**What and who for**
- A driverless, laser-guided fork stacker for pallets.
- An integrator fits it to one customer's warehouse, where it replaces manual moves between floor places, racks and machine stations.
- 40 trucks a year.

**The site**
- Indoors, dry, level and smooth floors.
- Pallets of 1,000 × 1,200 mm, entered from either side. Only the fork pockets are free; nothing else may reach under or beside a pallet.
- Wall reflectors already hang with their middle 2.4 m above the floor.
- Fork carriage to ISO 2328 class 2A, so that the site's attachments fit.
- Orders arrive over the site's wireless network.

**Performance**
- 1,000 kg at a 500 mm load centre, lifted 1,600 mm.
- The truck's righting moment is at least 1.5 times the load's tipping moment.
- Travel at 0.9 m/s or more with the load trailing; full lift within 20 s.
- Stop within 1 m from full speed, laden.
- 24 V supply, 4.2 kW installed power.
- An 8-hour shift, with recharging between jobs that needs no person.

**Limits**
- Height 2,700 mm at any lift, load excluded; width 1,200 mm; length 3,250 mm with forks.
- Turn on the spot within a radius of 1,700 mm.
- Empty mass 2,300 kg.

**Safety and service**
- ISO 3691-4.
- An emergency stop within reach at the front and from both flanks.
- Drive unit and battery come out with a workshop hoist, without taking the mast down.

The designer's answer:

**What the load does to the truck**

Nothing may go under or beside the pallet, so straddle legs are out and the truck must balance the load behind its front axle. I put the load axle 278 mm from the fork face, which leaves 58 mm between the ends of the legs and the carriage. The load then tips with 1,000 kg × (278 + 500) mm = 778 kg m, and the truck must hold back 1,167 kg m.

The blades are 1,000 mm long, as deep as a pallet entered from its 1,200 mm side. Blades of 1,220 mm would reach 220 mm past it, and could lift the pallet behind it or push it out of a rack. A pallet taken the long way has its centre at 600 mm, which limits it to 778 / 0.878 = 886 kg. The blades end 200 mm short of its far edge; how well they carry it has to be tested.

**Three wheels, one of them working**

Two load wheels stand at the mast foot, and one wheel under the hood drives, steers and brakes. Three wheels always touch the floor. Driving the load wheels instead would give better grip, since most of the laden weight stands there. But only 45 mm is free between leg plate and mast cheek, and a drive gearbox needs far more.

With a wheelbase of 1,117 mm and ±90° of steering, the truck turns about the middle of its load axle. The fork tips sweep 1,300 mm and the nose 1,440.

**Where the weight goes**

Fourteen steel plates, about 630 kg, stand in the nose, roughly 1.17 m from the load axle. The 230 kg battery sits behind them at 0.63 m. I estimate the righting moment at 1,390 kg m. Swapping the two would cost about 215 kg m and leave 1,175, with almost nothing to spare above the need.

The plates are flame cut in two outlines, and rods clamp them to the base plate. A cast weight would need a pattern for 40 trucks a year. The heaviest plate is 48 kg.

**Lifting 1,600 mm within 2,700 mm of height**

A ram acting directly on the carriage needs a barrel of about 1,680 mm and would stand some 3.4 m high when out. I use an 800 mm ram with two leaf chains at 2:1. The chains' highest point rises from 1,381 to 2,181 mm, below the fixed mast top at 2,227 mm. A telescopic mast would be lower when closed, but the navigation scanner must stand at 2.4 m anyway.

- Ram force: 2 × (1,000 + 164) kg × 9.81 + 0.2 kN = 23.0 kN. On a 50 mm plunger that is 117 bar; the relief valve opens at 165.
- Buckling: the plunger, loaded at the sheave pin 886 mm above the barrel and free at its top, holds about 200 kN.
- Chains: 5.7 kN each, of 49 kN breaking load.
- Speed: 6 l/min gives 51 mm/s at the ram and 102 mm/s at the forks.

**Mast and carriage**

The load hangs 645 mm ahead of the chains. Over rollers 325 mm apart, that puts 9.7 kN on each roller, and about 10.3 with the forks' own weight. Each upright is a 120 × 50 channel with 15 mm walls. Half the couple, 10.3 kN × 325 mm = 3.3 kN m, bends it to 40 MPa.

The mast would tip forward about its foot. A 25 mm trunnion on each upright drops into a notch on the chassis and takes about 5 kN, so the lug screws only hold the mast down. The mast is welded from S355 channel and bar. The carriage bars are sawn and milled to ISO 2328.

**Driving and steering**

A 1.5 kW motor gives 6 N m at 2,500 rpm through 30:1. On a 250 mm wheel that is 1.09 m/s and, after losses, about 1,360 N. Rolling 3,050 kg takes roughly 600 N at 2 % resistance.

Turning the standing wheel is worst when the truck is empty and the wheel carries an estimated 1,240 kg: 0.7 × 12.2 kN × 20 mm mean arm = 171 N m. The steering gearmotor gives 36 N m, times 6 at the ring gear, or about 210 N m rated and 500 peak. Its slewing bearing holds 173 kN static.

The whole unit hangs from one 20 mm plate on two webs. The wheel pushes upward, so eight M12 screws carry the nose in tension, on average less than 1.5 kN each at standstill.

**A chassis from flat plate**

At this volume, laser-cut plate and welding need no moulds. The base plate is 20 mm S355, the sides 10 mm and the bulkhead 8 mm. Faces that must agree are machined on loose plates and held true by a jig plate or mandrel during welding. Where the mast bears or the rollers pass, welds are set in bevels and ground flush.

The load wheels run on 42CrMo4 stub axles. At the 60 mm section, 12.3 kN × 56 mm gives 32 MPa. Their tyres are rated at 2,000 kg and carry about 1,250.

The hood is 4 mm ABS, vacuum formed over one male tool, with 1.5° of draft on sides and top.

**Seeing and stopping**

The navigation scanner stands on its own post, with its lens at 2,392 mm, clear of the mast. An obstacle scanner in the nose slot sees 204°, above a rubber safety edge. Nothing guards the fork end except two sensors in the fork tips, so the safety controller allows only 0.3 m/s that way. Even so, a pallet 1,200 mm wide can crush someone who stands beside their beams. A safety scanner must watch the fork end over the full width of truck and load; where it can see past a carried pallet has to be worked out.

One stop button is on the console. Two more stand on the rear wall, 900 mm up, one near each flank.

**Power, cables and hose**

A 24 V, 270 Ah battery feeds the drives and the pump through an isolator and a 300 A fuse. A charging plate under the truck meets contacts at the site's charging place. The drives and controls sit on one panel on the bulkhead.

The drive motor's cables hang in a free loop over the steering axis. The carriage cable follows the left chain over its sheave to a spring tensioner. The DN8 hose runs through the leg box in 120 mm bends, and hand holes in the base plate reach it.

**Building and servicing it**

The welded chassis takes bumper, load wheels, power pack and panel first, then the complete drive unit, then the weights. The mast comes with its carriage inside and drops into its seats. Post, battery and hood follow.

For service, four screws free the hood, which lifts off two pins. Once its cables and the panel leads above it are undone, eight more release the drive unit, which comes out by two eye bolts. The battery lifts straight up with its own plug and leads.

**Check against the brief**

- Payload and lift: met by calculation, 117 bar at rest and an estimated 129 while lifting, under the overload cut-out at 150.
- Righting moment 1.5: met at an estimated 1.79, on a level floor; a tilt test must confirm it.
- Travel speed: met, 1.09 m/s. Full lift: met, 15.7 s at the pump's nominal flow.
- Stop within 1 m: to be tested. The brake gives 14 N m × 30 / 0.125 m = 3.4 kN, so 0.54 m plus its reaction, if the wheel grips at 3.4 / 5.4 kN = 0.63.
- Height: met, 2,422 mm at any lift. Width: met, 1,060 mm over the tyres. Length: met, 2,719 mm from safety edge to fork tips.
- Turning radius: met, 1,440 mm at the nose, or 1,560 with a pallet taken the long way.
- Mass: met, about 2,050 kg as the sum of the groups.
- Installed power: met, 1.5 + 0.25 + 2.2 + 0.2 = 4.15 kW.
- Eight hours: to be tested. 6.5 kWh allows 0.8 kW on average without recharging. Recharging without a person: open. The plate under the truck takes up to 100 A, but the floor contacts and their charger aren't in the model yet.
- Pallets: met from the 1,200 mm side; taken the long way, only up to 886 kg, and to be tested. I must ask the buyer whether heavier ones come that way.
- Carriage standard: met, 407 mm over the bars, the lower one 76 mm above the forks' underside. Reflector height: met, with the lens 8 mm below their middle. Wireless orders: radio and aerial are fitted, but to be tested on the site's network.
- Stop buttons: met, all about 0.9 m up, the rear two 115 mm in from the body's sides. Hoisting out the battery: met, with 10 mm free before and behind it.
- Hoisting out the drive unit: to be tested. The mast stays up, but the hoist's chain passes only millimetres ahead of the scanner's housing, so the post may have to be unbolted first.
- ISO 3691-4: missed, as the fork end isn't guarded over the full width of truck and load. The rest is to be tested once it is.

Weak spots that stay open:
- Laden, the only braked wheel carries about 550 kg. If its grip is too low for the 1 m stop, the load wheels need brakes.
- A tall raised load hides the reflectors behind it. The buyer must give the load heights, to work out whether enough stay in view.
- The rear stop buttons stand only 0.7 m from the fork face. Unless the risk assessment clears that, they move to the side plates.
- The brake's hand release has no latch, so someone must hold it while a dead truck is pushed. A safe way to do so has to be worked out and tried.

The gravest: the fork end is guarded only at the fork tips.

The model below has no safety scanner there. I won't release it until that is put right and the points above are settled.

design.py (build123d, millimetres) builds the pieces and their assembly, and ends with product, the parts list, where each made piece names the folder of its shop programs. Part 1 of 5:

FILE: design.py
"""Counterbalanced, laser-guided pallet stacker: 1000 kg at 500 mm, lifted 1600 mm.

x runs across the truck, y from the hood toward the forks; y = 0 is the upright seam between hood and side plate.
Chassis plates are sketched in the truck's own stations and extruded along their z.
"""
import math
from functools import cache

from build123d import *


# ---- Body
HALF_WIDTH, CLEARANCE, DECK_Z, REAR_Y = 475, 50, 1050, 678
NOSE_Y, NOSE_R, CORNER_R = -212, 1150, 50
BAND_T, BAND_LAND, BAND_END = 5, 6, 10  # short straights between the rolled arcs
BAND_TOP, SLOT_Z, SLOT_DEPTH, SLOT_GAP = 277, (150, 205), 70, 65
SEAM_KNEE_Z, SEAM_R, SEAM_GAP = 868, 40, 2
SIDE_T, BASE_T, DECK_T, WALL_T, BULKHEAD_T, LID_T = 10, 20, 10, 5, 8, 4
BULKHEAD_Y, DECK_FRONT_Y = 430, 200
FLOOR_Z, INNER = CLEARANCE + BASE_T, HALF_WIDTH - SIDE_T
BAY_Y = (BULKHEAD_Y + BULKHEAD_T, REAR_Y - WALL_T)
NOSE_CENTRE = NOSE_Y + NOSE_R
NOSE_ANGLE = math.degrees(math.asin((HALF_WIDTH - CORNER_R) / math.hypot(NOSE_R - CORNER_R, BAND_LAND)) - math.atan2(BAND_LAND, NOSE_R - CORNER_R))
SIDE_FRONT_Y = NOSE_CENTRE - math.sqrt((NOSE_R - CORNER_R) ** 2 + BAND_LAND ** 2 - (HALF_WIDTH - CORNER_R) ** 2) + BAND_END
SLOT_R = NOSE_R - SLOT_DEPTH
SLOT_ANGLES = (math.degrees(math.asin(SLOT_GAP / SLOT_R)), math.degrees(math.asin(INNER / SLOT_R)))
SHELF_R, SHELF_NOTCH_Y = SLOT_R - 12, -200
LAMP_ANGLE, LAMP_Z, LAMP_STEM = 23.5, sum(SLOT_Z) / 2, 14
RATING_PLATE, RATING_AT = (130, 75, 1), (551, 992)
VENT_Z, VENT_PITCH, VENTS = 990, 20, 12  # slots in the rear wall
REAR_STOP_X, REAR_STOP_Z, REAR_STOP_CLIP_Z = 360, 900, (720, 360)  # a stop button at each corner of the rear wall faces mast and load
STOP_BOX, STOP_BOX_FOOT, STOP_BOX_SCREWS, STOP_GLAND = (72, 80, 56), 8, [(-27, 31), (27, -31)], (20, 18, 24)  # the gland: across, long, and off the wall

# ---- Bumper and obstacle scanner
CARRIER_T, CARRIER_Z, CARRIER_ANGLE = 6, (55, SLOT_Z[0]), 22
EDGE_ANGLE, EDGE_Z, RAIL_T, RUBBER_Z, RUBBER_T = 23.5, (62, 96), 12, (61, 89), 24
BUMPER_SCREW_Z, BUMPER_SCREW_ANGLES, EDGE_LEAD_ANGLE, RAIL_SINK = 82, (-18, -5, 5, 18), -9, (11, 6.5)  # the screws' heads lie under the clip-in rubber
GUARD_Y, GUARD_Z, GUARD_SIZE = -168, 115, 60  # the scanner stands ahead of the slot's walls and sees 204 degrees, past both corners
BRACKET_T, BRACKET_R, BRACKET_W, BRACKET_FOOT, BRACKET_H = 3, 4, 108, 48, 138
BRACKET_ROOF, BRACKET_CHEEK, BRACKET_CHEEK_Z, BRACKET_KEY_HOLE = 63, 18, (25, 126), 11  # they keep fingers from the steering gears
BRACKET_FOOT_HOLES, BRACKET_HOLES = [(-42, -32), (42, -32)], [(-22, 60), (22, 60)]
BRACKET_Y = GUARD_Y + GUARD_SIZE / 2 + BRACKET_T

# ---- Hood
HOOD_T, HOOD_TOP, HOOD_REAR_Y, HOOD_EDGE_R = 4, 1095, 270, 20
HOOD_DRAFT, HOOD_FLUSH_Y = 1.5, 80  # sides and top lean toward the nose
SLOPE = Plane((0, -48, 957), x_dir=(1, 0, 0), z_dir=(0, -1, 1))
CROWN = Plane((0, 90, HOOD_TOP), x_dir=(1, 0, 0), z_dir=(0, -math.tan(math.radians(HOOD_DRAFT)), 1))
RECESS, RECESS_DEPTH, RECESS_TAPER, RECESS_R = (264, 256), 12, 50, 12
CONSOLE = SLOPE.offset(-RECESS_DEPTH)
BEZEL, DISPLAY, SCREEN_CUT, SCREEN_R, SCREEN_V = (242, 197), (172, 130), (222, 172), 6, 19
SCREEN_SCREWS = [(6, -50), (6, 50)]  # in each clamp
BUTTON_V, BUTTON_HOLE = -106, 22.3  # IEC 60947-5-1 mounting hole
KEY_X, START_X, RESET_X, STOP_X = -100, -48, 10, 85
SOUNDER_AT = (405, 125)  # on the crown
HOOD_PIN_ANGLES, HOOD_PIN_R, HOOD_PIN_SEAT, HOOD_TAB, HOOD_LUG_T = (-8, 8), NOSE_R - 22, 7.97, (44, 34, 10), 20
HOOD_LUG_SLOT, HOOD_LUG_CONE = (10.5, 8.5), 4  # a funnel finds the pin, and the slot forgives the pins' pitch
HOOD_BOX, HOOD_BOX_AT = (80, 60, 40), (-270, -60)  # gathers the hood's leads, under the slope
HOOD_WALL_Y, HOOD_SCREW_X, HOOD_SCREW_Z, HOOD_BLOCK_L, HOOD_THREAD = 265, (-330, -130, 130, 330), 1075, 50, 15

# ---- Post and head
POST, POST_WALL, POST_Y, POST_TOP = (80, 120), 4, 345, 2195
POST_FOOT, POST_FOOT_T, POST_WAY = (170, 150), 10, 50
POST_SCREWS = [(x, y) for x in (-65, 65) for y in (-52, 52)]
HEAD_X, HEAD_Y, HEAD_L, HEAD_H, HEAD_T, HEAD_FLOOR_T = 150, 275, 165, 55, 3, 5
SHOULDER_R, SHOULDER_ANGLE = 30, 45  # the head's square rear part blends into its narrower round front
HEAD_R = HEAD_X - 2 * SHOULDER_R * (1 - math.cos(math.radians(SHOULDER_ANGLE))) - BAND_LAND * math.sin(math.radians(SHOULDER_ANGLE))
PILLAR_D, PILLAR_H, PILLAR_THREAD = 16, HEAD_H - HEAD_FLOOR_T - HEAD_T, 16
PILLARS = [(x, y) for x in (-105, 105) for y in (-60, 130)]  # carry the head's lid
NAV_Y, NAV, NAV_R, NAV_H = 195, (115, 120), 28, (140, 30, 52)
NAV_SCREWS = [(x, y) for x in (-35, 35) for y in (-30, 30)]
NAV_SOCKET_X = (-11, 11)  # data and supply
AERIAL_AT = (190, 320)

# ---- Legs and load wheels
LEG_X, LEG_T, LEG_TOP, PLATFORM_T = 410, 20, 210, 10
AXLE_Y, LOAD_WHEEL_D, TYRE_W, TYRE_BAND_D, HUB_D = 1187, 280, 100, 186, 170
AXLE_Z = LOAD_WHEEL_D / 2
FENDER_R, FENDER_T, FENDER_W, FENDER_ANGLES = 150, 4, 105, (40, 215)
LEG_END_Y = AXLE_Y + FENDER_R
BASE_WINDOW = (180, 365, 470, 1130, 30)  # hand holes under the leg box, for hose and wiring
AXLE_PILOT, AXLE_FLANGE, AXLE_PCD, AXLE_SCREWS = (60, 14), (130, 14), 100, 6
SEAL_D, SEAL_W, AXLE_THREAD, AXLE_PITCH, AXLE_END = 60, 10, 45, 1.5, 109
TAPER = dict(bore=50, outside=90, width=21.75, cone=20, cup=17)  # ISO 355 size 30210
TYRE_FROM, HUB_FROM, HUB_W, HUB_WEB, HUB_BORE = 20, 30, 70, (34, 44), 80  # from the leg's face and the hub's face
HUB_DISH, HUB_SHOULDER = 144, (180, 4)  # the rim is as wide as the tyre's band, which is pressed against the shoulder
HUB_RIM = (TYRE_FROM - HUB_FROM, TYRE_FROM - HUB_FROM + TYRE_W)
CONE_SEATS = (HUB_FROM + HUB_WEB[0] - TAPER["width"], HUB_FROM + HUB_WEB[1] + TAPER["width"])
CAP_D, CAP_T, CAP_CROWN, CAP_H, CAP_PCD, CAP_SCREWS = 138, 5, 80, 16, 112, 4
CAP_ROOF, CAP_THREAD = 4, 14
CUP_SEAT, TYRE_SEAT = TAPER["outside"] - 0.06, HUB_D + 0.2  # press fits

# ---- Mast
MAST_X, MAST_Y, MAST_TOP, CHANNEL = 320, 1255, 2215, dict(w=120, h=50, wall=15)
MAST_FRONT, MAST_INNER = MAST_Y - CHANNEL["w"] / 2, MAST_X - CHANNEL["h"]
CHEEK_X, CHEEK_T, CHEEK_Y, CHEEK_TOP = MAST_X + 10, 15, (MAST_FRONT - 15, 1335), 745  # the gap takes the portal's 6 mm weld and the frame's tolerance
PORTAL_T, PORTAL_OPENING, PORTAL_TIE_Z = 15, 297, (630, 725)
BACK_BEVEL, TIE_BEVEL = 8, 6  # at 45 degrees, for welds that end flush: behind the portal's foot, inside the cheeks' tops, and on both faces at the lower ties' ends
SEAT, LUG_T, LUG_L, LUG_SCREW_Y = (40, 60, 190), 25, 170, (1215, 1345)
LUG_SCREW_X, LUG_W = CHEEK_X + SEAT[0] / 2, CHEEK_X + SEAT[0] - MAST_X
TRUNNION_D, TRUNNION_DROP, TRUNNION_SEAT = 25, 13, 25.2  # the trunnions drop into the seats and take the load's pull off the lug screws
SEAT_TOP, SEAT_THREAD = CHEEK_TOP + SEAT[1], 30
TOP_PLATE_X, TOP_PLATE_Y, TOP_PLATE_T, TOP_PLATE_WAIST = 345, (1178, 1340), 12, 1270
TOP_SCREW_IN, TOP_THREAD, SUNK_HEAD = 8.5, 16, 17.92  # ISO 10642 M8 in the uprights' corners, so that the carriage lifts out
TOP_SCREWS = [(a * (MAST_X - TOP_SCREW_IN), MAST_Y + b * (CHANNEL["w"] / 2 - TOP_SCREW_IN)) for a in (-1, 1) for b in (-1, 1)]
MID_TIE_Z, MID_TIE_H, MID_TIE_T = 1125, 85, 20
LOW_TIE_Z, LOW_TIE_H, LOW_TIE_T, FOOT_T = 230, 80, 15, 20
FOOT_Z = FLOOR_Z + FOOT_T
FOOT_X, FOOT_REAR, FOOT_BOSS_R, FOOT_SCREWS = 215, 1294, 42, [(x, y) for x in (-190, 190) for y in (1238, 1274)]
YOKE_X, YOKE_Z, YOKE_T, U_BOLT_Z, U_BOLT_D = 86, 1130, 20, 1172, 10
WAY_Z, WAY_D, WIRE_WAY_X = FOOT_Z + LOW_TIE_H / 2, 36, -135  # bushed holes for hose and wiring
PLATFORM_WAYS = [(-250, 1080), *[(x, REAR_Y + STOP_GLAND[2]) for x in (REAR_STOP_X, -REAR_STOP_X)]]  # for the mast's switches and the rear stop buttons

# ---- Lift
RAM_Y, BARREL_D, BARREL_TOP, PLUNGER_D, STROKE = 1268, 75, 1235, 50, 800
BARREL_BORE, GLAND_H, GUIDE_H, BARREL_SPIGOT, PLUNGER_SPIGOT = 60, 40, 40, (40, 18), (36, 20)
CROSSHEAD, CROSSHEAD_Z, SHEAVE_Z, PIN_D = (92, 70, 68), 1280, 1321, 30
SHEAVE_D, SHEAVE_W, TREAD_D, TREAD, CABLE_GROOVE_D, CABLE_GROOVE = 112, 41, 89, (4, 26), 96, (29, 38)
SHEAVE_BEARING, SPACER_W, SPACER_D, SHEAVE_BORE = dict(bore=30, outside=62, width=16), 5, 38, 55  # size 6206
CIRCLIP_GROOVE, CIRCLIP_SLOT, CIRCLIP_T = 28.6, 1.6, 1.5  # DIN 471 30 x 1.5
PIN_END, PIN_UNDER, SPACER_BORE = 6, 0.005, PIN_D + 0.2
SHEAVE_SEAT = SHEAVE_BEARING["outside"] - 0.02  # press fit
SHEAVE_X = CROSSHEAD[0] / 2 + SPACER_W
CIRCLIP_X = SHEAVE_X + 2 * SHEAVE_BEARING["width"] + SPACER_W + 0.2
CHAIN_H, CHAIN_W, CHAIN_PITCH, CHAIN_PLATE, CHAIN_PIN, CHAIN_PITCHES = 15, 20, 15.875, 2.4, 6, 83  # leaf chain BL534, 49 kN
CHAIN_END_PITCHES = 6
CHAIN_X, CHAIN_R, LIFT = SHEAVE_X + sum(TREAD) / 2, (TREAD_D + CHAIN_H) / 2, 2 * STROKE
ANCHOR_L, ANCHOR_HEAD, ANCHOR_W, ANCHOR_PIN_Z = 125, 40, 26, 32
KEEPER, KEEPER_R, KEEPER_SCREW_X, KEEPER_THREAD = (190, 35, 15), CHAIN_R + CHAIN_H / 2 + 2, (-20, 20), 12  # keeps slack chains and cable in their grooves
HOSE_BORE, HOSE_D, HOSE_R, HOSE_NUT, HOSE_END_L, HOSE_SEAT = 8, 16.6, 120, (22, 19), 56, 28  # EN 853 2SN DN8, which bends to R115
G3_8, G1_4, PIPE_PITCH, STUD_L, STUD_NECK, OIL_WAY = 16.66, 13.16, 1.337, 9.5, 4, 6.4  # ISO 8434-6 studs with a 60 degree cone
PORT_X, PORT_Y, PORT_BLOCK = 85, RAM_Y + 6, (28, 32)  # the port stands beside the barrel, so that a spanner swings behind the foot tie
HOSE_X, HOSE_CRANK_Y = 250, (1100, 560)  # where the hose passes the bulkhead, and where it crosses the leg box

# ---- Carriage and forks, ISO 2328 class 2A
BAR_Y, BAR_T, CARRIAGE_X, END_BAR_T = 1395, 35, 505, 15
FORK_Z, FORK_L, FORK_W, FORK_T, FORK_X, SHANK_TOP = 20, 1000, 100, 35, 230, 550
BAR_BOTTOM, OVER_BARS, LIP, LIP_H, LIP_ANGLE = FORK_Z + 76, 407, 16, 13, 20
LIP_RUN = LIP_H * math.tan(math.radians(LIP_ANGLE))
MOUNTING_SLOT, LOWER_HOOK_W, HOOK_PLAY = 95, 80, 0.2
BAR_TOP, UPPER_BAR_H, LOWER_BAR_H = BAR_BOTTOM + OVER_BARS, 70, 130
NOTCH_W, NOTCH_PITCH, NOTCHES = 16, 57.5, 17
FORK_STOP_X, FORK_STOP_Z, FORK_STOP_THREAD = 470, BAR_TOP - 40, 23  # a screw's head at each end of the upper bar stops the fork's shank
BAR_X, END_BAR_L, FORK_FACE = CARRIAGE_X - END_BAR_T, OVER_BARS - 2 * LIP_H - 4, BAR_Y + BAR_T + FORK_T
ROLLER_PLATE_X, ROLLER_PLATE_T, ROLLER_Z = 240, 20, (155, 480)
ROLLER_PLATE_LEDGE, LEDGE_R = (27, 20), 8  # the upper bar sits on it, and the forks' plugs pass under it
ROLLER = dict(outside=88.4, width=30, stub=45, stub_length=13, height=44, insert=40, insert_length=26)  # size 4.058
ROLLER_CAP_Z = 11 + ROLLER["width"]
ROLLER_PLAY = CHANNEL["w"] - 2 * CHANNEL["wall"] - ROLLER["outside"]
ROLLER_SEATS = [(MAST_Y + s * ROLLER_PLAY / 2, z) for s, z in zip((-1, 1), ROLLER_Z)]  # the load leans the upper rollers aft and the lower ones forward
ROLLER_PLATE_HOLES = [(y, z) for y in (MAST_Y - 15, BAR_Y - 45) for z in (230, 405)]  # hold the plate on the mill
CHAIN_LUG_Z, CHAIN_LUG, CHAIN_LUG_NOSE = 135, (40, 60), 22  # on edge, with a weld of 6 mm throat all round: 21 MPa from each pallet
TENSIONER_X, TENSIONER_Z, TENSIONER_SCREW_Y, TENSIONER_THREAD = 10, 135, (25, 50), 10  # on the left lug's outer face
TIP_T, TIP_SENSOR, TIP_SENSOR_Z = 20, (20, 32, 12), FORK_Z + FORK_T - 10
PALLET_SENSOR_AT, SENSOR_TAB, SENSOR_TAB_FOOT = (-20, 84), (30, 75, 8), 12  # it looks under the lower bar, at the deck of a carried pallet
FORK_BORE, FORK_GROOVE, FORK_GROOVE_R = 6, (8, 6), 11  # the sensor's lead is potted in a bore along the blade and a groove up the shank's back
FORK_SOCKET, FORK_SOCKET_Z, FORK_PLUG_TAIL = (16, 22), 400, (19, 32)  # flush in the shank, between the bars; the angled plug's tail: off the shank, and long
FORK_LOOP_X, FORK_LOOP_Z = 180, 258  # each fork's lead hangs in a loop of 340, of which the outermost notch takes 280
JUNCTION_AT, JUNCTION_PITCH, JUNCTION_PORTS, EYE_AT = (-195, 170), 90, (-27, -9, 9, 27), (-135, 465)
JUNCTION_THREAD, EYE_THREAD = 12, 14
LOW_SWITCH_X = -250  # sees the roller plate while the forks are at travel height or lower
TOP_SWITCH_Z = ROLLER_Z[1] + LIFT + 28  # sees the upper roller's hub 5 mm before the end of the lift
TOP_SWITCH_IN = CHANNEL["wall"] - 0.5  # 2 to 3 from the hub over the carriage's side play
WIRE_ENCODER_SCREWS = [(EYE_AT[0] + x, 1245) for x in (-18, 18)]

# ---- Drive and steering
STEER_Y, DRIVE_WHEEL_D, DRIVE_WHEEL_W, WELL_R, STEER_RANGE = 70, 250, 80, 172, 90
DRIVE_Z = DRIVE_WHEEL_D / 2
SPUR_RATIO, BEVEL_RATIO, LAYSHAFT_X, WHEEL_PCD, WHEEL_SCREWS = 5, 6, 90, 86, 5
MODULE, RING_TEETH, PINION_TEETH, BACKLASH, ROOT_R = 3, 120, 20, 0.2, 1.5
GEAR_Z, GEAR_W, GEAR_H, GEAR_HUB, PINION_W, PINION_BORE = 320, 25, 29, 205, 30, 22
SLEW = dict(bore=160, outside=295, width=35, inner_pcd=184, outer_pcd=270, holes=12, sink=11)
SLEW_Z, SLEW_RECESS, SLEW_SEAT = GEAR_Z + GEAR_H, 3, SLEW["outside"] + 0.2
DRIVE_PLATE_Z, DRIVE_PLATE_T, DRIVE_PLATE_X, DRIVE_PLATE_Y, DRIVE_PLATE_BORE = SLEW_Z + SLEW["width"] - SLEW_RECESS, 20, 215, (-180, 265), 244
DRIVE_PLATE_TOP, WEB_T, WEB_FRONT_Y = DRIVE_PLATE_Z + DRIVE_PLATE_T, 20, -70
WEB_SCREW_Y, WEB_THREAD, WEB_OVERHANG = (-110, 0, 110, 220), 24, 6  # from the steering axis
PINION_Y, PINION_Z, PINION_WASHER = MODULE * (RING_TEETH + PINION_TEETH) / 2, GEAR_Z - 2, (36, 6)
GEARHEAD_D, GEARHEAD_FLANGE, GEARHEAD_SCREWS = 80, (90, 12), [(x, y) for x in (-37, 37) for y in (-37, 37)]
KEY, KEYWAY_TO = (6, 6, 25), 13.8  # DIN 6885 on a 22 shaft
STOP_R, STOP_D, STOP_SEAT, STOP_L = 160, 16, 15.97, 50
LIMIT_ANGLE, STOP_ANGLE = STEER_RANGE + 4, STEER_RANGE + 13  # the switches trip at 91 degrees, the pins meet at 97
MOTOR_Z, MOTOR_SIZE, MOTOR_L, MOTOR_PCD, MOTOR_PILOT, MOTOR_FLANGE_T = 410, 130, 200, 145, 110, 12
BRAKE_SWITCH = (-71, 30)  # its lead's entry: x, and height over the motor
LIFTING_EYES = [(165, -30), (-165, 75)]  # on a line through the unit's centre of mass

# ---- Counterweights, battery, power pack, electrics
# The weights stand far forward, so that the braked wheel still carries a sixth of the laden truck
WEIGHT_X, WEIGHT_REAR, WEIGHT_T, WEIGHT_RODS, WEIGHT_ROD_L = (225, 455), 160, 90, [(340, -15), (340, 130)], 675
WEIGHT_LAYERS, WEIGHT_R, UPPER_WEIGHT_LAYERS, UPPER_WEIGHT_R = 2, SHELF_R - 8, 5, NOSE_R - 18  # behind the scanner slot, and above it
BATTERY, BATTERY_Y, BATTERY_EYE_X = (866, 214, 730), sum(BAY_Y) / 2, 390  # 10 mm clear of rails and walls on its way in
GUIDE, GUIDE_RAMP, GUIDE_THREAD, CLAMP = (25, 30), (10, 25), 18, (70, 28, 8)
PAD, PAD_X, PAD_SQUEEZE = (30, 20, 10), -42, 2
GUIDE_L, CLAMP_SCREW_IN = BATTERY[2] + PAD[2] - PAD_SQUEEZE, (GUIDE[1] - GUIDE_RAMP[0]) / 2
GUIDE_Y, GUIDE_Z = (462, 655), (230, 904)  # their screw heads stand on the side plates
LID_RAIL, LID_RAIL_Y, LID_SCREW_Y, LID_GRIP, LID_GRIP_X = (20, 155), 481, (520, 595), (110, 30), 220
PACK_X, PACK_Z, PACK_AXIS, PACK_SCREW_X = 355, 715, 80, (-41, 41)
PACK_NECK, PACK_MOTOR_SCREWS = 120, [(x, y) for x in (-54, 54) for y in (-54, 54)]
PACK_BRACKET, PACK_KEYHOLE = (206, 130, 10), (15, 14)  # the pack hangs by two keyholes while its screws are set from the front
PACK_BRACKET_SCREWS = [(x, z) for z in (48, -48) for x in (-88, 88)]
PACK_Y, HOSE_Y, TRANSDUCER_AT = BULKHEAD_Y - PACK_BRACKET[2], 305, (8, 22)
FAN_AT, FAN_SIZE, FAN_PITCH = (-240, 990), 80, 71.5
# The plug and its leads belong to the battery and lift out with it; the truck's socket lies flush in the bulkhead
PLUG_AT, PLUG_POLE, PLUG_FACE, PLUG_NOSE, PLUG_L = (112, 985), 18, (72, 34), 30, 65
POWER_SOCKET, POWER_FLANGE, POWER_SCREW_X = (80, 42, 63), (120, 5), (-51, 51)
TERMINAL_BOX, TERMINAL_AT = (60, 80, 66), (-270, BAY_Y[0] + PLUG_L + 80)
ISOLATOR_AT, ISOLATOR_SCREW_X, ISOLATOR_STUD_X, ISOLATOR_DROP = (268, 345), (-40, 40), (-18, 18), 60
PANEL_X, PANEL_Z, PANEL_T, PANEL_GAP, PANEL_SPACER_D = (-445, 235), (430, 945), 8, 19, 18
PANEL_FACE = BULKHEAD_Y - PANEL_GAP - PANEL_T
PANEL_SCREWS = [(x, z) for x in (-428, -98, 218) for z in (622, 795)]
UNITS = {  # middle on the panel; width, height and depth; screws along each side
    "Traction drive": ((-320, 525), (200, 150, 60), 2),
    "Steering drive": ((-130, 515), (140, 100, 45), 2),
    "Converter": ((40, 515), (150, 100, 40), 2),
    "Charge contactor": ((180, 520), (84, 110, 55), 1),
    "Minus bar": ((70, 640), (160, 30, 30), 1),
    "Safety relay": ((-355, 720), (170, 100, 80), 2),
    "Drive fuses": ((48, 715), (100, 110, 55), 1),
    "Pump contactor": ((168, 705), (84, 90, 55), 1),
    "Console socket": ((-175, 820), (120, 40, 40), 1),
    "Steering fuse": ((-35, 820), (84, 30, 55), 1),
    "Computer": ((-340, 875), (200, 130, 60), 2),
    "Radio": ((-170, 900), (120, 80, 35), 1),
    "Precharge unit": ((-50, 895), (90, 70, 55), 1),
    "Main contactor": ((70, 875), (110, 110, 55), 1),
    "Main fuse": ((177, 882), (70, 120, 55), 1),
}
# Copper links of 125 mm2, for 380 A, join these studs, which all stand one pitch apart
LINK_BAR, LINK_PITCH, STUD_SEAT, LINK_STUD = (25, 5), 85, 6, 18
LINKS = [(("Main fuse", 1), ("Main contactor", 1)), (("Main contactor", 0), ("Drive fuses", 0)), (("Drive fuses", 2), ("Pump contactor", 0))]
LUGS = [("Main fuse", 0), ("Drive fuses", 1), ("Pump contactor", 1)]  # these units' other studs take a cable's lug
EAR, EAR_T = 14, 4
BOARD, BOARD_AT, BOARD_T, BOARD_GAP = (160, 100), (-170, 720), 1.6, 10
BOARD_HOLES = [(x, y) for x in (-74, 74) for y in (-44, 44)]
BOARD_PORTS = {  # middle of each terminal block
    "supply": (-56, -40), "can": (-38, -40), "fan": (-20, -40), "brake": (2, -40), "valve": (20, -40), "pump": (38, -40), "sounder": (56, -40),
    "start": (-60, 40), "left limit": (-42, 40), "right limit": (-21, 40), "low": (0, 40), "top": (21, 40), "carriage": (49, 40),
}
CHARGER_Y, CHARGER, CHARGER_SCREW_X, CHARGER_SINK = 540, (240, 80, 12), (-105, 105), (15, 7)  # the screws' heads lie 4.6 above the contacts' face and 28 beside them
WIRING_WAY, PLATFORM_HOLE = (220, 70), 30
CLIPS = {4: (10, 1.2, 4, 10), 7: (10, 1.2, 4, 11.5), 15: (12, 1.4, 5, 15.5), 25: (12, 1.4, 5, 20.5)}  # P-clips by their bore: width, band, screw, and its distance from the cable
LOOP_CLIP_Y, WEB_CLIP_AT, CLIP_THREAD = 215, (350, 291), 9
UPRIGHT_CLIP_Z, PORTAL_CLIP_AT, BAR_CLIP_X, BAR_CLIP_IN = (1080, 1380, 1680, 1980), (-312, 680), (150, -150, -90), 10
# The carriage cable's fixed end: a saddle, screwed down solid, squeezes the 7 mm cable to 6 and holds about 200 N against the tensioner's 30
CABLE_CLAMP, CABLE_CLAMP_GROOVE, CABLE_CLAMP_SCREW_X, CABLE_CLAMP_AT = (30, 30, 10), (8, 6), (-9.5, 9.5), (-94, 1183)
TIE_CLIP_AT, MAST_CLIP_AT = (WIRE_WAY_X + 6, LOW_TIE_Z + 12), (CABLE_CLAMP_AT[0], sum(PORTAL_TIE_Z) / 2)  # steady its slack run, on the lower tie and the portal

# ---- ISO metric fasteners; all screws are set with medium threadlocker
PITCH = {3: 0.5, 4: 0.7, 5: 0.8, 6: 1, 8: 1.25, 10: 1.5, 12: 1.75, 16: 2}
CLEAR = {3: 3.4, 4: 4.5, 5: 5.5, 6: 6.6, 8: 9, 10: 11, 12: 13.5, 16: 17.5}
CAP_HEAD = {3: (5.5, 2.5), 4: (7, 3), 5: (8.5, 4), 6: (10, 5), 8: (13, 6), 10: (16, 8), 12: (18, 10), 16: (24, 14)}  # diameter, key
BUTTON_HEAD = {6: (10.5, 3.3, 4), 8: (14, 4.4, 5)}  # diameter, height, key
SUNK = {8: (SUNK_HEAD, 5), 10: (22.4, 6)}  # diameter, key
NUT = {8: (13, 6.8), 10: (16, 8.4), 12: (18, 6), 16: (24, 14.8)}  # across flats, height; M12 is the thin nut
WASHER = {4: (4.3, 9, 0.8), 5: (5.3, 10, 1), 8: (8.4, 16, 1.6), 16: (17, 30, 3)}
SENSOR_L, SHORT_SENSOR_L = 60, 24

CUT, LOW, HIGH = Mode.SUBTRACT, (Align.CENTER, Align.CENTER, Align.MIN), (Align.CENTER, Align.CENTER, Align.MAX)
UP, DOWN, RIGHT, LEFT, AFT, FORE = (0, 0, 1), (0, 0, -1), (1, 0, 0), (-1, 0, 0), (0, 1, 0), (0, -1, 0)
SIDES = (1, -1)


# ======== Features that many pieces share

def polar(radius, angle, centre=(0, 0)):
    return centre[0] + radius * math.cos(math.radians(angle)), centre[1] + radius * math.sin(math.radians(angle))


def ring_of(pcd, count, start=0, centre=(0, 0)):
    return [polar(pcd / 2, start + 360 * k / count, centre) for k in range(count)]


def facing(point, way, x_dir=None):
    """A place whose z points that way."""
    return Plane(point, x_dir=x_dir, z_dir=way).location


def rect(x0, x1, y0, y1, radius=0, mode=Mode.ADD):
    with Locations(((x0 + x1) / 2, (y0 + y1) / 2)):
        if radius:
            RectangleRounded(x1 - x0, y1 - y0, radius, mode=mode)
        else:
            Rectangle(x1 - x0, y1 - y0, mode=mode)


def holes(diameter, spots):
    with Locations(*spots):
        Circle(diameter / 2, mode=CUT)


def block(x0, x1, y0, y1, z0, z1, mode=Mode.ADD):
    with Locations(((x0 + x1) / 2, (y0 + y1) / 2, z0)):
        Box(x1 - x0, y1 - y0, z1 - z0, align=LOW, mode=mode)


def boss(diameter, z0, z1, spots=((0, 0),), mode=Mode.ADD):
    with Locations(*[(x, y, z0) for x, y in spots]):
        Cylinder(diameter / 2, z1 - z0, align=LOW, mode=mode)


def stub(diameter, length, point, way, mode=Mode.ADD):
    with Locations(facing(point, way)):
        Cylinder(diameter / 2, length, align=LOW, mode=mode)


def tapped(size, depth, points, way):
    """Blind threads that run that way from the points, drilled three pitches deeper."""
    for point in points:
        stub(size, depth, point, way, CUT)
        stub(round(size - PITCH[size], 1), depth + 3 * PITCH[size], point, way, CUT)


def section(points):
    """Half of a turned piece, as (radius, z) corners."""
    with BuildSketch(Plane.XZ) as half:
        Polygon(*points, align=None)
    return half.sketch


def sleeve(bore, outside, z0, z1, edge=0.0):
    """The section of a plain ring with broken outer edges."""
    r, big = bore / 2, outside / 2
    return section([(r, z0), (big - edge, z0), (big, z0 + edge), (big, z1 - edge), (big - edge, z1), (r, z1)] if edge else [(r, z0), (big, z0), (big, z1), (r, z1)])


def rolled_line(path, inset):
    """A line that starts along x and curls to the left, and its end. path: straight lengths and (outer radius, angle) arcs, both negative in a hollow."""
    point, heading, edges = Vector(0, inset), 0, []
    for step in path:
        if isinstance(step, tuple):
            radius = step[0] - inset
            centre = polar(radius, heading + 90, (point.X, point.Y))
            middle, end = (Vector(*polar(radius, heading - 90 + step[1] * f, centre)) for f in (0.5, 1))
            edges.append(Edge.make_three_point_arc(point, middle, end))
            heading += step[1]
        else:
            end = Vector(*polar(step, heading, (point.X, point.Y)))
            edges.append(Edge.make_line(point, end))
        point = end
    return edges, point


def rolled(path, thickness):
    """The edge of a strip whose outer face follows that path."""
    (outer, a), (inner, b) = rolled_line(path, 0), rolled_line(path, thickness)
    return Face(Wire([*outer, Edge.make_line(a, b), *inner, Edge.make_line((0, 0), (0, thickness))]))


def nose_plan(inset, rear, draft=0.0):
    """The body seen from above, from the nose back to rear."""
    half = lambda y: HALF_WIDTH - inset + (y - HOOD_FLUSH_Y) * math.tan(math.radians(draft))
    with BuildSketch() as plan:
        with Locations((0, NOSE_CENTRE)):
            Circle(NOSE_R - inset)
        Polygon(*[(s * half(y), y) for s, y in ((1, 2 * NOSE_Y), (1, rear), (-1, rear), (-1, 2 * NOSE_Y))], align=None, mode=Mode.INTERSECT)
        fillet(plan.vertices().group_by(Axis.Y)[0], CORNER_R - inset)
    return plan.sketch


def gear_outline(teeth, start=0.0):
    """Involute teeth, 20 degrees; a tooth's middle lies at the start angle."""
    pitch_r, pressure = MODULE * teeth / 2, math.radians(20)
    base, root, tip = pitch_r * math.cos(pressure), pitch_r - 1.25 * MODULE, pitch_r + MODULE
    involute = lambda a: math.tan(a) - a
    half = lambda r: math.degrees((math.pi * MODULE - BACKLASH) / (4 * pitch_r) + involute(pressure) - involute(math.acos(min(base / r, 1))))
    low, edges = max(base, root), []
    for k in range(teeth):
        a, step = start + 360 * k / teeth, 360 / teeth
        at = lambda r, s: polar(r, a + s * half(r))
        for s in SIDES:
            edges.append(Edge.make_three_point_arc(at(low, s), at((low + 0.8 * tip) / 1.8, s), at(tip, s)))
            if root < base:
                edges.append(Edge.make_line(at(root, s), at(low, s)))
        edges.append(Edge.make_three_point_arc(at(tip, -1), polar(tip, a), at(tip, 1)))
        edges.append(Edge.make_three_point_arc(at(root, 1), polar(root, a + step / 2), polar(root, a + step - half(root))))
    return Face(Wire(edges))


# ======== Chassis

def make_base_plate():
    with BuildPart() as plate:
        with BuildSketch() as outline:
            add(nose_plan(BAND_T, SIDE_FRONT_Y))
            rect(-INNER, INNER, SIDE_FRONT_Y, REAR_Y)
            rect(-LEG_X, LEG_X, REAR_Y, LEG_END_Y)
            holes(2 * WELL_R, [(0, STEER_Y)])
            for s in SIDES:
                rect(*sorted(s * x for x in BASE_WINDOW[:2]), *BASE_WINDOW[2:], CUT)
            holes(16, [(s * x, y) for x, y in WEIGHT_RODS for s in SIDES])
            holes(12, FOOT_SCREWS)
            holes(8, [(x, CHARGER_Y) for x in CHARGER_SCREW_X])
            holes(6, [(x, BRACKET_Y + y) for x, y in BRACKET_FOOT_HOLES])
            with Locations((0, CHARGER_Y)):
                SlotOverall(70, 30, mode=CUT)
        extrude(outline.sketch, BASE_T)
    return plate.part


def side_seam(gap):
    """Corners of the line along which hood and side plate meet, as (y, z), gap toward the hood."""
    knee = SEAM_KNEE_Z + gap * math.tan(math.radians(22.5))
    return [(-gap, BAND_TOP + gap), (-gap, knee), (DECK_Z + gap - knee - gap, DECK_Z + gap)]


def make_side_plate():
    with BuildPart() as plate:
        with BuildSketch() as outline:
            Polygon((SIDE_FRONT_Y, CLEARANCE), (REAR_Y, CLEARANCE), (REAR_Y, DECK_Z), *side_seam(0)[::-1], (SIDE_FRONT_Y, BAND_TOP), align=None)
            fillet([v for v in outline.vertices() if v.Y > BAND_TOP + 1 and v.X < REAR_Y - 1], SEAM_R)
            holes(CLEAR[8], [(y, z) for y in GUIDE_Y for z in GUIDE_Z])
        extrude(amount=SIDE_T)
    return plate.part


def make_bulkhead():
    with BuildPart() as plate:
        with BuildSketch():
            rect(-INNER, INNER, FLOOR_Z, DECK_Z - DECK_T)
            with Locations((WIRE_WAY_X / 2, WAY_Z)):
                SlotOverall(*WIRING_WAY, mode=CUT)
            with Locations(PLUG_AT):
                RectangleRounded(POWER_SOCKET[0] + 1, POWER_SOCKET[1] + 1, 4, mode=CUT)
            holes(6, [(PLUG_AT[0] + x, PLUG_AT[1]) for x in POWER_SCREW_X])
            holes(FAN_SIZE - 6, [FAN_AT])
            holes(4, fan_screws(FAN_AT))
            holes(8, PANEL_SCREWS)
            holes(8, [(PACK_X + x, PACK_Z + z) for x, z in PACK_BRACKET_SCREWS])
            holes(WAY_D, [(HOSE_X, WAY_Z)])
        extrude(amount=BULKHEAD_T)
    return plate.part


def make_rear_wall():
    with BuildPart() as plate:
        with BuildSketch():
            rect(-INNER, INNER, FLOOR_Z, DECK_Z)
            rect(-LEG_X, LEG_X, FLOOR_Z, LEG_TOP, mode=CUT)
            with Locations((-FAN_AT[0], VENT_Z)), GridLocations(VENT_PITCH, 0, VENTS, 1):
                SlotOverall(60, 8, rotation=90, mode=CUT)
            for s in SIDES:  # for the stop buttons and their leads' clips
                holes(4, [(s * REAR_STOP_X - x, REAR_STOP_Z + z) for x, z in STOP_BOX_SCREWS])
                holes(4, [(s * (REAR_STOP_X - CLIPS[4][3]), z) for z in REAR_STOP_CLIP_Z])
        extrude(amount=WALL_T)
    return plate.part


def make_deck():
    with BuildPart() as plate:
        with BuildSketch():
            rect(-INNER, INNER, DECK_FRONT_Y, BAY_Y[0])
            holes(POST_WAY, [(0, POST_Y)])
            holes(10, [(x, POST_Y + y) for x, y in POST_SCREWS])
            holes(BUTTON_HOLE, [AERIAL_AT, ISOLATOR_AT])
            holes(5, [(ISOLATOR_AT[0] + x, ISOLATOR_AT[1]) for x in ISOLATOR_SCREW_X])
            holes(5, [(CLIPS[25][3], LOOP_CLIP_Y)])
        extrude(amount=DECK_T)
    return plate.part


def make_hood_wall():  # closes the hood toward the mast
    with BuildPart() as plate:
        with BuildSketch() as outline:
            rect(-INNER, INNER, DECK_Z, HOOD_TOP - 1)
            fillet(outline.vertices().group_by(Axis.Y)[-1], HOOD_EDGE_R - HOOD_T)
            holes(CLEAR[6], [(x, HOOD_SCREW_Z) for x in HOOD_SCREW_X])
        extrude(amount=WALL_T)
    return plate.part


WEB_CLIP_SCREW = (WEB_CLIP_AT[0] + CLIPS[15][3], WEB_CLIP_AT[1], WEB_T)


def make_drive_web():
    with BuildPart() as plate:
        with BuildSketch():
            rect(WEB_FRONT_Y, BULKHEAD_Y, FLOOR_Z, DRIVE_PLATE_Z)
        extrude(amount=WEB_T)
        tapped(12, WEB_THREAD, [(STEER_Y + y, DRIVE_PLATE_Z, WEB_T / 2) for y in WEB_SCREW_Y], FORE)
        tapped(5, CLIP_THREAD, [WEB_CLIP_SCREW], DOWN)
    return plate.part


def make_leg_plate():
    with BuildPart() as plate:
        with BuildSketch():
            with Locations((AXLE_Y, AXLE_Z)):
                Circle(FENDER_R)
            rect(BAY_Y[0], LEG_END_Y, FLOOR_Z, LEG_TOP)
            rect(BAY_Y[0], LEG_END_Y, -FENDER_R, FLOOR_Z, mode=CUT)
            holes(AXLE_PILOT[0], [(AXLE_Y, AXLE_Z)])
            holes(12, ring_of(AXLE_PCD, AXLE_SCREWS, centre=(AXLE_Y, AXLE_Z)))
        extrude(amount=LEG_T)
    return plate.part


def make_platform():
    with BuildPart() as plate:
        with BuildSketch():
            rect(LEG_T - LEG_X, LEG_X - LEG_T, BAY_Y[0], CHEEK_Y[1])
            rect(-CHEEK_X - CHEEK_T, CHEEK_X + CHEEK_T, *CHEEK_Y, mode=CUT)
            holes(PLATFORM_HOLE, PLATFORM_WAYS)
        extrude(amount=PLATFORM_T)
    return plate.part


def make_cheek():
    with BuildPart() as plate:
        with BuildSketch():
            rect(*CHEEK_Y, FLOOR_Z, CHEEK_TOP)
        extrude(amount=CHEEK_T)
        chamfer(plate.edges().group_by(Axis.Z)[0].sort_by(Axis.Y)[-1], BACK_BEVEL)
    return plate.part


PORTAL_CLIP_SCREW = (PORTAL_CLIP_AT[0] + CLIPS[4][3], PORTAL_CLIP_AT[1], PORTAL_T)
MAST_CLIP_SCREW = (MAST_CLIP_AT[0] - CLIPS[7][3], MAST_CLIP_AT[1], 0)


def make_portal():
    with BuildPart() as plate:
        with BuildSketch():
            rect(-CHEEK_X, CHEEK_X, FLOOR_Z, CHEEK_TOP)
            rect(-PORTAL_OPENING, PORTAL_OPENING, LEG_TOP, PORTAL_TIE_Z[0], 8, CUT)
            rect(-PORTAL_OPENING, PORTAL_OPENING, PORTAL_TIE_Z[1], SEAT_TOP, 8, CUT)
            holes(WAY_D, [(PORT_X, WAY_Z), (WIRE_WAY_X, WAY_Z)])
        extrude(amount=PORTAL_T)
        chamfer(plate.edges().group_by(Axis.Z)[0].sort_by(Axis.Y)[0], BACK_BEVEL)
        tapped(4, CLIP_THREAD, [PORTAL_CLIP_SCREW], DOWN)
        tapped(4, CLIP_THREAD, [MAST_CLIP_SCREW], UP)
    return plate.part


def make_mast_seat():
    with BuildPart() as bar:
        Box(SEAT[0], SEAT[2], SEAT[1], align=(Align.CENTER, Align.MIN, Align.MAX))
        tapped(16, SEAT_THREAD, [(0, y - CHEEK_Y[0], 0) for y in LUG_SCREW_Y], DOWN)
        with BuildSketch(Plane.YZ), Locations((MAST_Y - CHEEK_Y[0], 0)):
            SlotCenterToCenter(2 * TRUNNION_DROP, TRUNNION_SEAT, rotation=90)
        extrude(amount=SEAT[0], both=True, mode=CUT)
    return bar.part


NOSE_PATH = [BAND_END, (CORNER_R, 90 - NOSE_ANGLE), BAND_LAND, (NOSE_R, 2 * NOSE_ANGLE), BAND_LAND, (CORNER_R, 90 - NOSE_ANGLE), BAND_END]
NOSE_START = Location((-HALF_WIDTH, SIDE_FRONT_Y, 0), (0, 0, -90))
SLOT_PATH = [(SLOT_R, SLOT_ANGLES[1] - SLOT_ANGLES[0])]
CARRIER_PATH = [(NOSE_R + CARRIER_T, 2 * CARRIER_ANGLE)]
FENDER_PATH = [(FENDER_R, FENDER_ANGLES[1] - FENDER_ANGLES[0])]
HEAD_SIDE = [HEAD_L, (SHOULDER_R, SHOULDER_ANGLE), BAND_LAND, (-SHOULDER_R, -SHOULDER_ANGLE), BAND_LAND]
HEAD_PATH, HEAD_START = [*HEAD_SIDE, (HEAD_R, 180), *HEAD_SIDE[::-1]], Location((-HEAD_X, HEAD_L, 0), (0, 0, -90))


def on_nose(radius, angle, z):
    """A place on an arc round the nose's centre: x runs along the arc, y inward; angle 0 is straight ahead."""
    return Location((*polar(radius, angle - 90, (0, NOSE_CENTRE)), z), (0, 0, angle))


def on_bumper(radius, angle):
    """A place at the height of the bumper's screws, whose z points out of the nose."""
    return on_nose(radius, angle, BUMPER_SCREW_Z) * Rot(90, 0, 0)


def bumper_holes(start, screw_hole):
    """The bumper's holes for screws and lead in a strip that starts at that place."""
    for angle, diameter in (*[(a, screw_hole) for a in BUMPER_SCREW_ANGLES], (EDGE_LEAD_ANGLE, CLEAR[6])):
        with Locations(start.inverse() * on_bumper(NOSE_R, angle)):
            Cylinder(diameter / 2, 30, mode=CUT)


LOWER_BAND_START = Pos(0, 0, CLEARANCE) * NOSE_START


def make_lower_band():
    with BuildPart() as band:
        extrude(rolled(NOSE_PATH, BAND_T), SLOT_Z[0] - CLEARANCE, UP)
        bumper_holes(LOWER_BAND_START, 6)
    return band.part


def make_upper_band():
    with BuildPart() as band:
        extrude(rolled(NOSE_PATH, BAND_T), BAND_TOP - SLOT_Z[1], UP)
    return band.part


def make_slot_shelf():
    """Floor and roof of the scanner slot."""
    with BuildPart() as plate:
        with BuildSketch():
            add(nose_plan(BAND_T, SIDE_FRONT_Y))
            rect(-INNER, INNER, SIDE_FRONT_Y, 0)
            holes(2 * SHELF_R, [(0, NOSE_CENTRE)])
            rect(-SLOT_GAP, SLOT_GAP, SHELF_NOTCH_Y, 0, 6, CUT)
        extrude(amount=BAND_T)
    return plate.part


LAMP_HOLE = on_nose(SLOT_R, SLOT_ANGLES[0], SLOT_Z[0]).inverse() * on_nose(SLOT_R, LAMP_ANGLE, LAMP_Z) * Rot(90, 0, 0)


def make_slot_wall():
    with BuildPart() as wall:
        extrude(rolled(SLOT_PATH, BAND_T), SLOT_Z[1] - SLOT_Z[0], UP)
        with Locations(LAMP_HOLE):
            Cylinder(4, 4 * BAND_T, mode=CUT)
    return wall.part


def make_corner_lamp():
    with BuildPart() as lamp:
        revolve(section([(0, -LAMP_STEM), (4, -LAMP_STEM), (4, 0), (7, 0), (7, 2), (4.5, 5), (0, 6)]), Axis.Z)
    return lamp.part


def make_fender():
    with BuildPart() as fender:
        extrude(rolled(FENDER_PATH, FENDER_T), FENDER_W, UP)
    return fender.part


def nose_tab(radius, hole):
    """A tab that lies against the inside of the nose, round a hood pin at the origin."""
    with BuildSketch() as tab:
        with Locations((0, HOOD_PIN_R)):
            Circle(radius)
        rect(-HOOD_TAB[0] / 2, HOOD_TAB[0] / 2, -HOOD_TAB[1], HOOD_TAB[1] / 2, 5, Mode.INTERSECT)
        holes(hole, [(0, 0)])
    return tab.sketch


def make_hood_tab():
    with BuildPart() as tab:
        extrude(nose_tab(NOSE_R - BAND_T, HOOD_PIN_SEAT), HOOD_TAB[2])
    return tab.part


def make_lid_rail():
    with BuildPart() as bar:
        Box(LID_RAIL[0], LID_RAIL[1], LID_RAIL[0], align=(Align.CENTER, Align.MIN, Align.MAX))
        boss(6, -LID_RAIL[0], 0, [(0, y - LID_RAIL_Y) for y in LID_SCREW_Y], CUT)
    return bar.part


def make_battery_lid():
    with BuildPart() as lid:
        with BuildSketch():
            rect(1 - INNER, INNER - 1, BAY_Y[0] + 1, BAY_Y[1] - 1, 4)
            holes(CLEAR[6], [(s * (INNER - LID_RAIL[0] / 2), y) for s in SIDES for y in LID_SCREW_Y])
            with Locations(*[(s * LID_GRIP_X, BATTERY_Y) for s in SIDES]):
                SlotOverall(*LID_GRIP, mode=CUT)  # hand slots
        extrude(amount=LID_T)
    return lid.part


def make_rating_plate():
    with BuildPart() as plate:
        with BuildSketch():
            RectangleRounded(*RATING_PLATE[:2], 4)
        extrude(amount=RATING_PLATE[2])
    return plate.part


def make_counterweight(radius=WEIGHT_R):
    with BuildPart() as plate:
        with BuildSketch() as outline:
            with Locations((0, NOSE_CENTRE)):
                Circle(radius)
            rect(*WEIGHT_X, NOSE_Y, WEIGHT_REAR, mode=Mode.INTERSECT)
            fillet(outline.vertices(), 15)
            holes(CLEAR[16], WEIGHT_RODS)
        extrude(amount=WEIGHT_T)
    return plate.part


def make_upper_weight():
    return make_counterweight(UPPER_WEIGHT_R)


GUIDE_THREADS = [(0, z - LEG_TOP, GUIDE[0] / 2) for z in GUIDE_Z]
GUIDE_TOP_THREAD = (CLAMP_SCREW_IN, GUIDE_L, GUIDE[0] / 2)


def make_battery_guide():
    """Its back lies on x = 0 and y runs up; the ramp at its top leads the battery in."""
    with BuildPart() as bar:
        with BuildSketch():
            Polygon((0, 0), (GUIDE[1], 0), (GUIDE[1], GUIDE_L - GUIDE_RAMP[1]), (GUIDE[1] - GUIDE_RAMP[0], GUIDE_L), (0, GUIDE_L), align=None)
        extrude(amount=GUIDE[0])
        tapped(8, GUIDE_THREAD, GUIDE_THREADS, RIGHT)
        tapped(8, GUIDE_THREAD, [GUIDE_TOP_THREAD], FORE)
    return bar.part


def make_battery_clamp():
    with BuildPart() as plate:
        with BuildSketch():
            rect(9 - CLAMP[0], 9, -CLAMP[1] / 2, CLAMP[1] / 2, 4)
            holes(CLEAR[8], [(0, 0)])
        extrude(amount=CLAMP[2])
    return plate.part

def make_battery_pad():
    with BuildPart() as pad:
        Box(*PAD[:2], PAD[2] - PAD_SQUEEZE + 0.4, align=HIGH)
    return pad.part


# ======== Bumper and obstacle scanner

CARRIER_START = on_nose(NOSE_R + CARRIER_T, -CARRIER_ANGLE, CARRIER_Z[0])


def make_bumper_carrier():
    with BuildPart() as plate:
        extrude(rolled(CARRIER_PATH, CARRIER_T), CARRIER_Z[1] - CARRIER_Z[0], UP)
        bumper_holes(CARRIER_START, CLEAR[6])
    return plate.part


def make_safety_edge_rail():
    with BuildPart() as rail:
        revolve(sleeve(2 * (NOSE_R + CARRIER_T), 2 * (NOSE_R + CARRIER_T + RAIL_T), *EDGE_Z), Axis.Z, 2 * EDGE_ANGLE)
        for angle in BUMPER_SCREW_ANGLES:
            for diameter, depth in ((CLEAR[6], RAIL_T + 1), RAIL_SINK):
                stub(diameter, depth, (*polar(NOSE_R + CARRIER_T + RAIL_T, EDGE_ANGLE + angle), BUMPER_SCREW_Z), (*polar(-1, EDGE_ANGLE + angle), 0), CUT)
    return rail.part


def make_safety_edge_rubber():
    back = NOSE_R + CARRIER_T + RAIL_T
    with BuildPart() as rubber:
        with BuildSketch(Plane.XZ) as profile:
            rect(back, back + RUBBER_T, *RUBBER_Z)
            fillet(profile.vertices().group_by(Axis.X)[-1], 12)
        revolve(axis=Axis.Z, revolution_arc=2 * EDGE_ANGLE)
    return rubber.part


def make_scanner_bracket():
    """An open box with its heel at the origin: foot, roof and two cheeks are bent forward from the back."""
    heel, side = BRACKET_R + BRACKET_T, BRACKET_W / 2 + BRACKET_R + BRACKET_T
    with BuildPart() as bracket:
        with BuildSketch(Plane.YZ):
            rect(-2 * BRACKET_ROOF, 0, 0, BRACKET_H, heel)
            rect(-2 * BRACKET_ROOF, -BRACKET_T, BRACKET_T, BRACKET_H - BRACKET_T, BRACKET_R, CUT)
            rect(-2 * BRACKET_ROOF, -BRACKET_ROOF, 0, BRACKET_H, mode=CUT)
            rect(-BRACKET_ROOF, -BRACKET_FOOT, 0, BRACKET_T, mode=CUT)
        extrude(amount=BRACKET_W / 2, both=True)
        with BuildSketch(Plane.XY.offset(BRACKET_CHEEK_Z[0])):
            rect(-side, side, -2 * BRACKET_CHEEK, 0, heel)
            rect(BRACKET_T - side, side - BRACKET_T, -2 * BRACKET_CHEEK, -BRACKET_T, BRACKET_R, CUT)
            rect(-side, side, -2 * BRACKET_CHEEK, -BRACKET_CHEEK, mode=CUT)
        extrude(amount=BRACKET_CHEEK_Z[1] - BRACKET_CHEEK_Z[0])
        boss(CLEAR[6], 0, BRACKET_T, BRACKET_FOOT_HOLES, CUT)
        boss(BRACKET_KEY_HOLE, BRACKET_H - BRACKET_T, BRACKET_H, BRACKET_FOOT_HOLES, CUT)
        for x, z in BRACKET_HOLES:
            stub(CLEAR[4], BRACKET_T, (x, 0, z), FORE, CUT)
    return bracket.part


GUARD_THREADS = [(x, GUARD_SIZE / 2, z + FLOOR_Z - GUARD_Z) for x, z in BRACKET_HOLES]


def make_obstacle_scanner():
    with BuildPart() as scanner:
        Box(GUARD_SIZE, GUARD_SIZE, 45, align=LOW)
        fillet(scanner.edges().filter_by(Axis.Z), 4)
        revolve(section([(0, 45), (27, 45), (24, 80), (20, 86), (0, 86)]), Axis.Z)
        boss(14, -12, 0)  # M12 plug
        tapped(4, 9, GUARD_THREADS, FORE)
    return scanner.part


# ======== Hood and console

@cache
def hood_form(inset, bottom, rear):
    """The hood as a solid, inset from its outer face."""
    grow = inset * math.tan(math.radians(45 - RECESS_TAPER / 2))
    with BuildPart() as form:
        extrude(Pos(0, 0, bottom) * nose_plan(inset, rear, HOOD_DRAFT), HOOD_TOP + 100 - bottom)
        split(bisect_by=SLOPE.offset(-inset), keep=Keep.BOTTOM)
        split(bisect_by=CROWN.offset(-inset), keep=Keep.BOTTOM)
        fillet([e for e in form.edges() if e.center().Z > SEAM_KNEE_Z - 150 and e.center().Y < rear - 1 and abs(e.tangent_at(0.5).Z) < 0.99], HOOD_EDGE_R - inset)
        with BuildSketch(CONSOLE.offset(-inset)):
            RectangleRounded(RECESS[0] + 2 * grow, RECESS[1] + 2 * grow, RECESS_R + grow)
        extrude(amount=RECESS_DEPTH + 8, taper=-RECESS_TAPER, mode=CUT)
        lip = SLOPE.offset(-inset)
        fillet([e for e in form.edges() if abs((p := lip.to_local_coords(e.center())).Z) < 0.01 and max(abs(p.X), abs(p.Y)) < RECESS[0] / 2 + 25], 10 - inset)
    return form.part


BUTTONS = [(x, BUTTON_V) for x in (KEY_X, START_X, RESET_X, STOP_X)]


def make_hood():
    with BuildPart() as hood:
        add(hood_form(0, SLOT_Z[0], BULKHEAD_Y))
        add(hood_form(HOOD_T, CLEARANCE, REAR_Y), mode=CUT)
        with BuildSketch(Plane.YZ) as trim:
            Polygon((2 * NOSE_Y, BAND_TOP + SEAM_GAP), *side_seam(SEAM_GAP), (HOOD_REAR_Y, DECK_Z + SEAM_GAP), (HOOD_REAR_Y, POST_TOP), (2 * NOSE_Y, POST_TOP), align=None)
            fillet([v for v in trim.vertices() if SEAM_KNEE_Z < v.Y < HOOD_TOP and v.X < HOOD_REAR_Y - 1], SEAM_R + SEAM_GAP)
        extrude(amount=2 * HALF_WIDTH, both=True, mode=Mode.INTERSECT)
        with BuildSketch(CONSOLE):
            with Locations((0, SCREEN_V)):
                RectangleRounded(*SCREEN_CUT, SCREEN_R)
            with Locations(*BUTTONS):
                Circle(BUTTON_HOLE / 2)
        extrude(amount=-2 * HOOD_T, mode=CUT)
        with BuildSketch(CROWN), Locations(SOUNDER_AT):
            Circle(BUTTON_HOLE / 2)
        extrude(amount=-2 * HOOD_T, mode=CUT)
    return hood.part


def make_hood_lug():  # drops over a hood pin
    with BuildPart() as lug:
        extrude(nose_tab(NOSE_R - HOOD_T, HOOD_LUG_SLOT[1]), HOOD_LUG_T)
        with BuildSketch():
            SlotOverall(*HOOD_LUG_SLOT)
        extrude(amount=HOOD_LUG_T, mode=CUT)
        chamfer(lug.faces().sort_by(Axis.Z)[0].inner_wires()[0].edges(), HOOD_LUG_CONE)
    return lug.part


def make_hood_box():  # its back lies on z = 0
    with BuildPart() as box:
        with BuildSketch():
            RectangleRounded(*HOOD_BOX[:2], 5)
        extrude(amount=HOOD_BOX[2])
        boss(22, HOOD_BOX[2], HOOD_BOX[2] + 16)  # gland of the coiled lead
    return box.part


def make_hood_block():  # lies under the crown and takes a hood screw
    under = lambda y: HOOD_TOP + (y - CROWN.origin.Y) * math.tan(math.radians(HOOD_DRAFT)) - HOOD_T - HOOD_SCREW_Z
    back = HOOD_WALL_Y - WALL_T
    with BuildPart() as part:
        with BuildSketch():
            Polygon((-HOOD_BLOCK_L, -10), (0, -10), (0, under(back)), (-HOOD_BLOCK_L, under(back - HOOD_BLOCK_L)), align=None)
        extrude(amount=HOOD_LUG_T)
        tapped(6, HOOD_THREAD, [(0, 0, HOOD_LUG_T / 2)], LEFT)
    return part.part


def make_screen_case():
    with BuildPart() as case:
        with BuildSketch():
            RectangleRounded(*BEZEL, 5)
        extrude(amount=6)
        chamfer(case.edges().group_by(Axis.Z)[-1], 1.5)
        block(-DISPLAY[0] / 2, DISPLAY[0] / 2, -DISPLAY[1] / 2, DISPLAY[1] / 2, 3, 6, CUT)
        with BuildSketch():
            RectangleRounded(SCREEN_CUT[0] - 1, SCREEN_CUT[1] - 1, SCREEN_R)
        extrude(amount=-40)
        block(-40, 0, -10, 10, -48, -40)  # socket
        with Locations((0, 0, -HOOD_T - 13)), GridLocations(SCREEN_CUT[0] - 1, 0, 2, 1):
            Box(6, 80, 4, mode=CUT)  # slots for the clamps
    return case.part


def make_screen_glass():
    with BuildPart() as glass:
        Box(DISPLAY[0] - 3, DISPLAY[1] - 3, 2, align=LOW)
    return glass.part


def make_screen_clamp():
    with BuildPart() as clamp:
        block(0, 11, -60, 60, -17, -9)
        block(-3, 0, -40, 40, -15, -11)
        boss(4, -17, -9, SCREEN_SCREWS, CUT)
    return clamp.part


def make_button_body():
    with BuildPart() as body:
        revolve(section([(0, -16), (11, -16), (11, 0), (14.75, 0), (14.75, 8), (13.5, 9.5), (10, 9.5), (10, 3), (0, 3)]), Axis.Z)
    return body.part


def make_button_nut():
    with BuildPart() as nut:
        revolve(sleeve(22, 29, -6, 0), Axis.Z)
        boss(3, -6, 0, ring_of(29, 6), CUT)
    return nut.part


def make_button_contacts():
    with BuildPart() as contacts:
        block(-14.5, 14.5, -14.5, 14.5, -22, -16)
        block(-10, 10, -19, 19, -47, -22)
        boss(6, -47, -44, [(x, y) for x in (-5, 5) for y in (-14, 14)], CUT)
    return contacts.part


def make_button_cap():
    with BuildPart() as cap:
        boss(19.6, 3, 12)
        fillet(cap.edges().group_by(Axis.Z)[-1], 2)
    return cap.part


def make_key_switch_body():
    with BuildPart() as body:
        add(make_button_body())
        boss(20, 3, 10)  # lock barrel
        block(-1, 1, -4, 4, 10, 16)
        stub(20, 2, (-1, 0, 24), RIGHT)  # bow of the key
    return body.part


def make_stop_head():
    with BuildPart() as head:
        boss(40, 20, 39)
        fillet(head.edges().group_by(Axis.Z)[-1], 9)
        boss(19.6, 3, 20)
    return head.part


def make_rear_stop_box():  # its back lies on z = 0, and the gland points to -y
    width, height, depth = STOP_BOX
    with BuildPart() as box:
        with BuildSketch():
            RectangleRounded(width, height, 6)
        extrude(amount=depth)
        fillet(box.edges().group_by(Axis.Z)[-1], 3)
        revolve(sleeve(20, 29.5, depth, depth + 9.5, 1), Axis.Z)
        boss(20, depth, depth + 3)
        stub(*STOP_GLAND[:2], (0, -height / 2, STOP_GLAND[2]), FORE)
        boss(8.5, STOP_BOX_FOOT, depth, STOP_BOX_SCREWS, CUT)
        boss(CLEAR[4], 0, STOP_BOX_FOOT, STOP_BOX_SCREWS, CUT)
    return box.part


def make_sounder():
    with BuildPart() as sounder:
        revolve(section([(0, -26), (11, -26), (11, 0), (42, 0), (42, 18), (37, 30), (24, 38), (0, 38)]), Axis.Z)
        boss(6, 34, 38, ring_of(26, 6), CUT)
    return sounder.part


def make_aerial():
    with BuildPart() as aerial:
        revolve(section([(0, -26), (11, -26), (11, 0), (16, 0), (16, 8), (8, 14), (8, 52), (0, 52)]), Axis.Z)
        stub(14, 140, (0, -10, 43), (0, *polar(1, 10)))
    return aerial.part


# ======== Post

def make_post():
    with BuildPart() as tube:
        with BuildSketch():
            RectangleRounded(*POST, 2 * POST_WALL)
            RectangleRounded(POST[0] - 2 * POST_WALL, POST[1] - 2 * POST_WALL, POST_WALL, mode=CUT)
        extrude(amount=POST_TOP - DECK_Z - POST_FOOT_T)
    return tube.part


def make_post_foot():
    with BuildPart() as plate:
        with BuildSketch():
            RectangleRounded(*POST_FOOT, 12)
            holes(POST_WAY, [(0, 0)])
            holes(CLEAR[10], POST_SCREWS)
        extrude(amount=POST_FOOT_T)
    return plate.part


def head_plan(inset=HEAD_T):
    rim, end = rolled_line(HEAD_PATH, inset)
    with BuildSketch() as plan:
        add(HEAD_START * Face(Wire([*rim, Edge.make_line(end, (0, inset))])))
        rect(-HEAD_X, HEAD_X, HEAD_L - inset, HEAD_L, mode=CUT)
    return plan.sketch
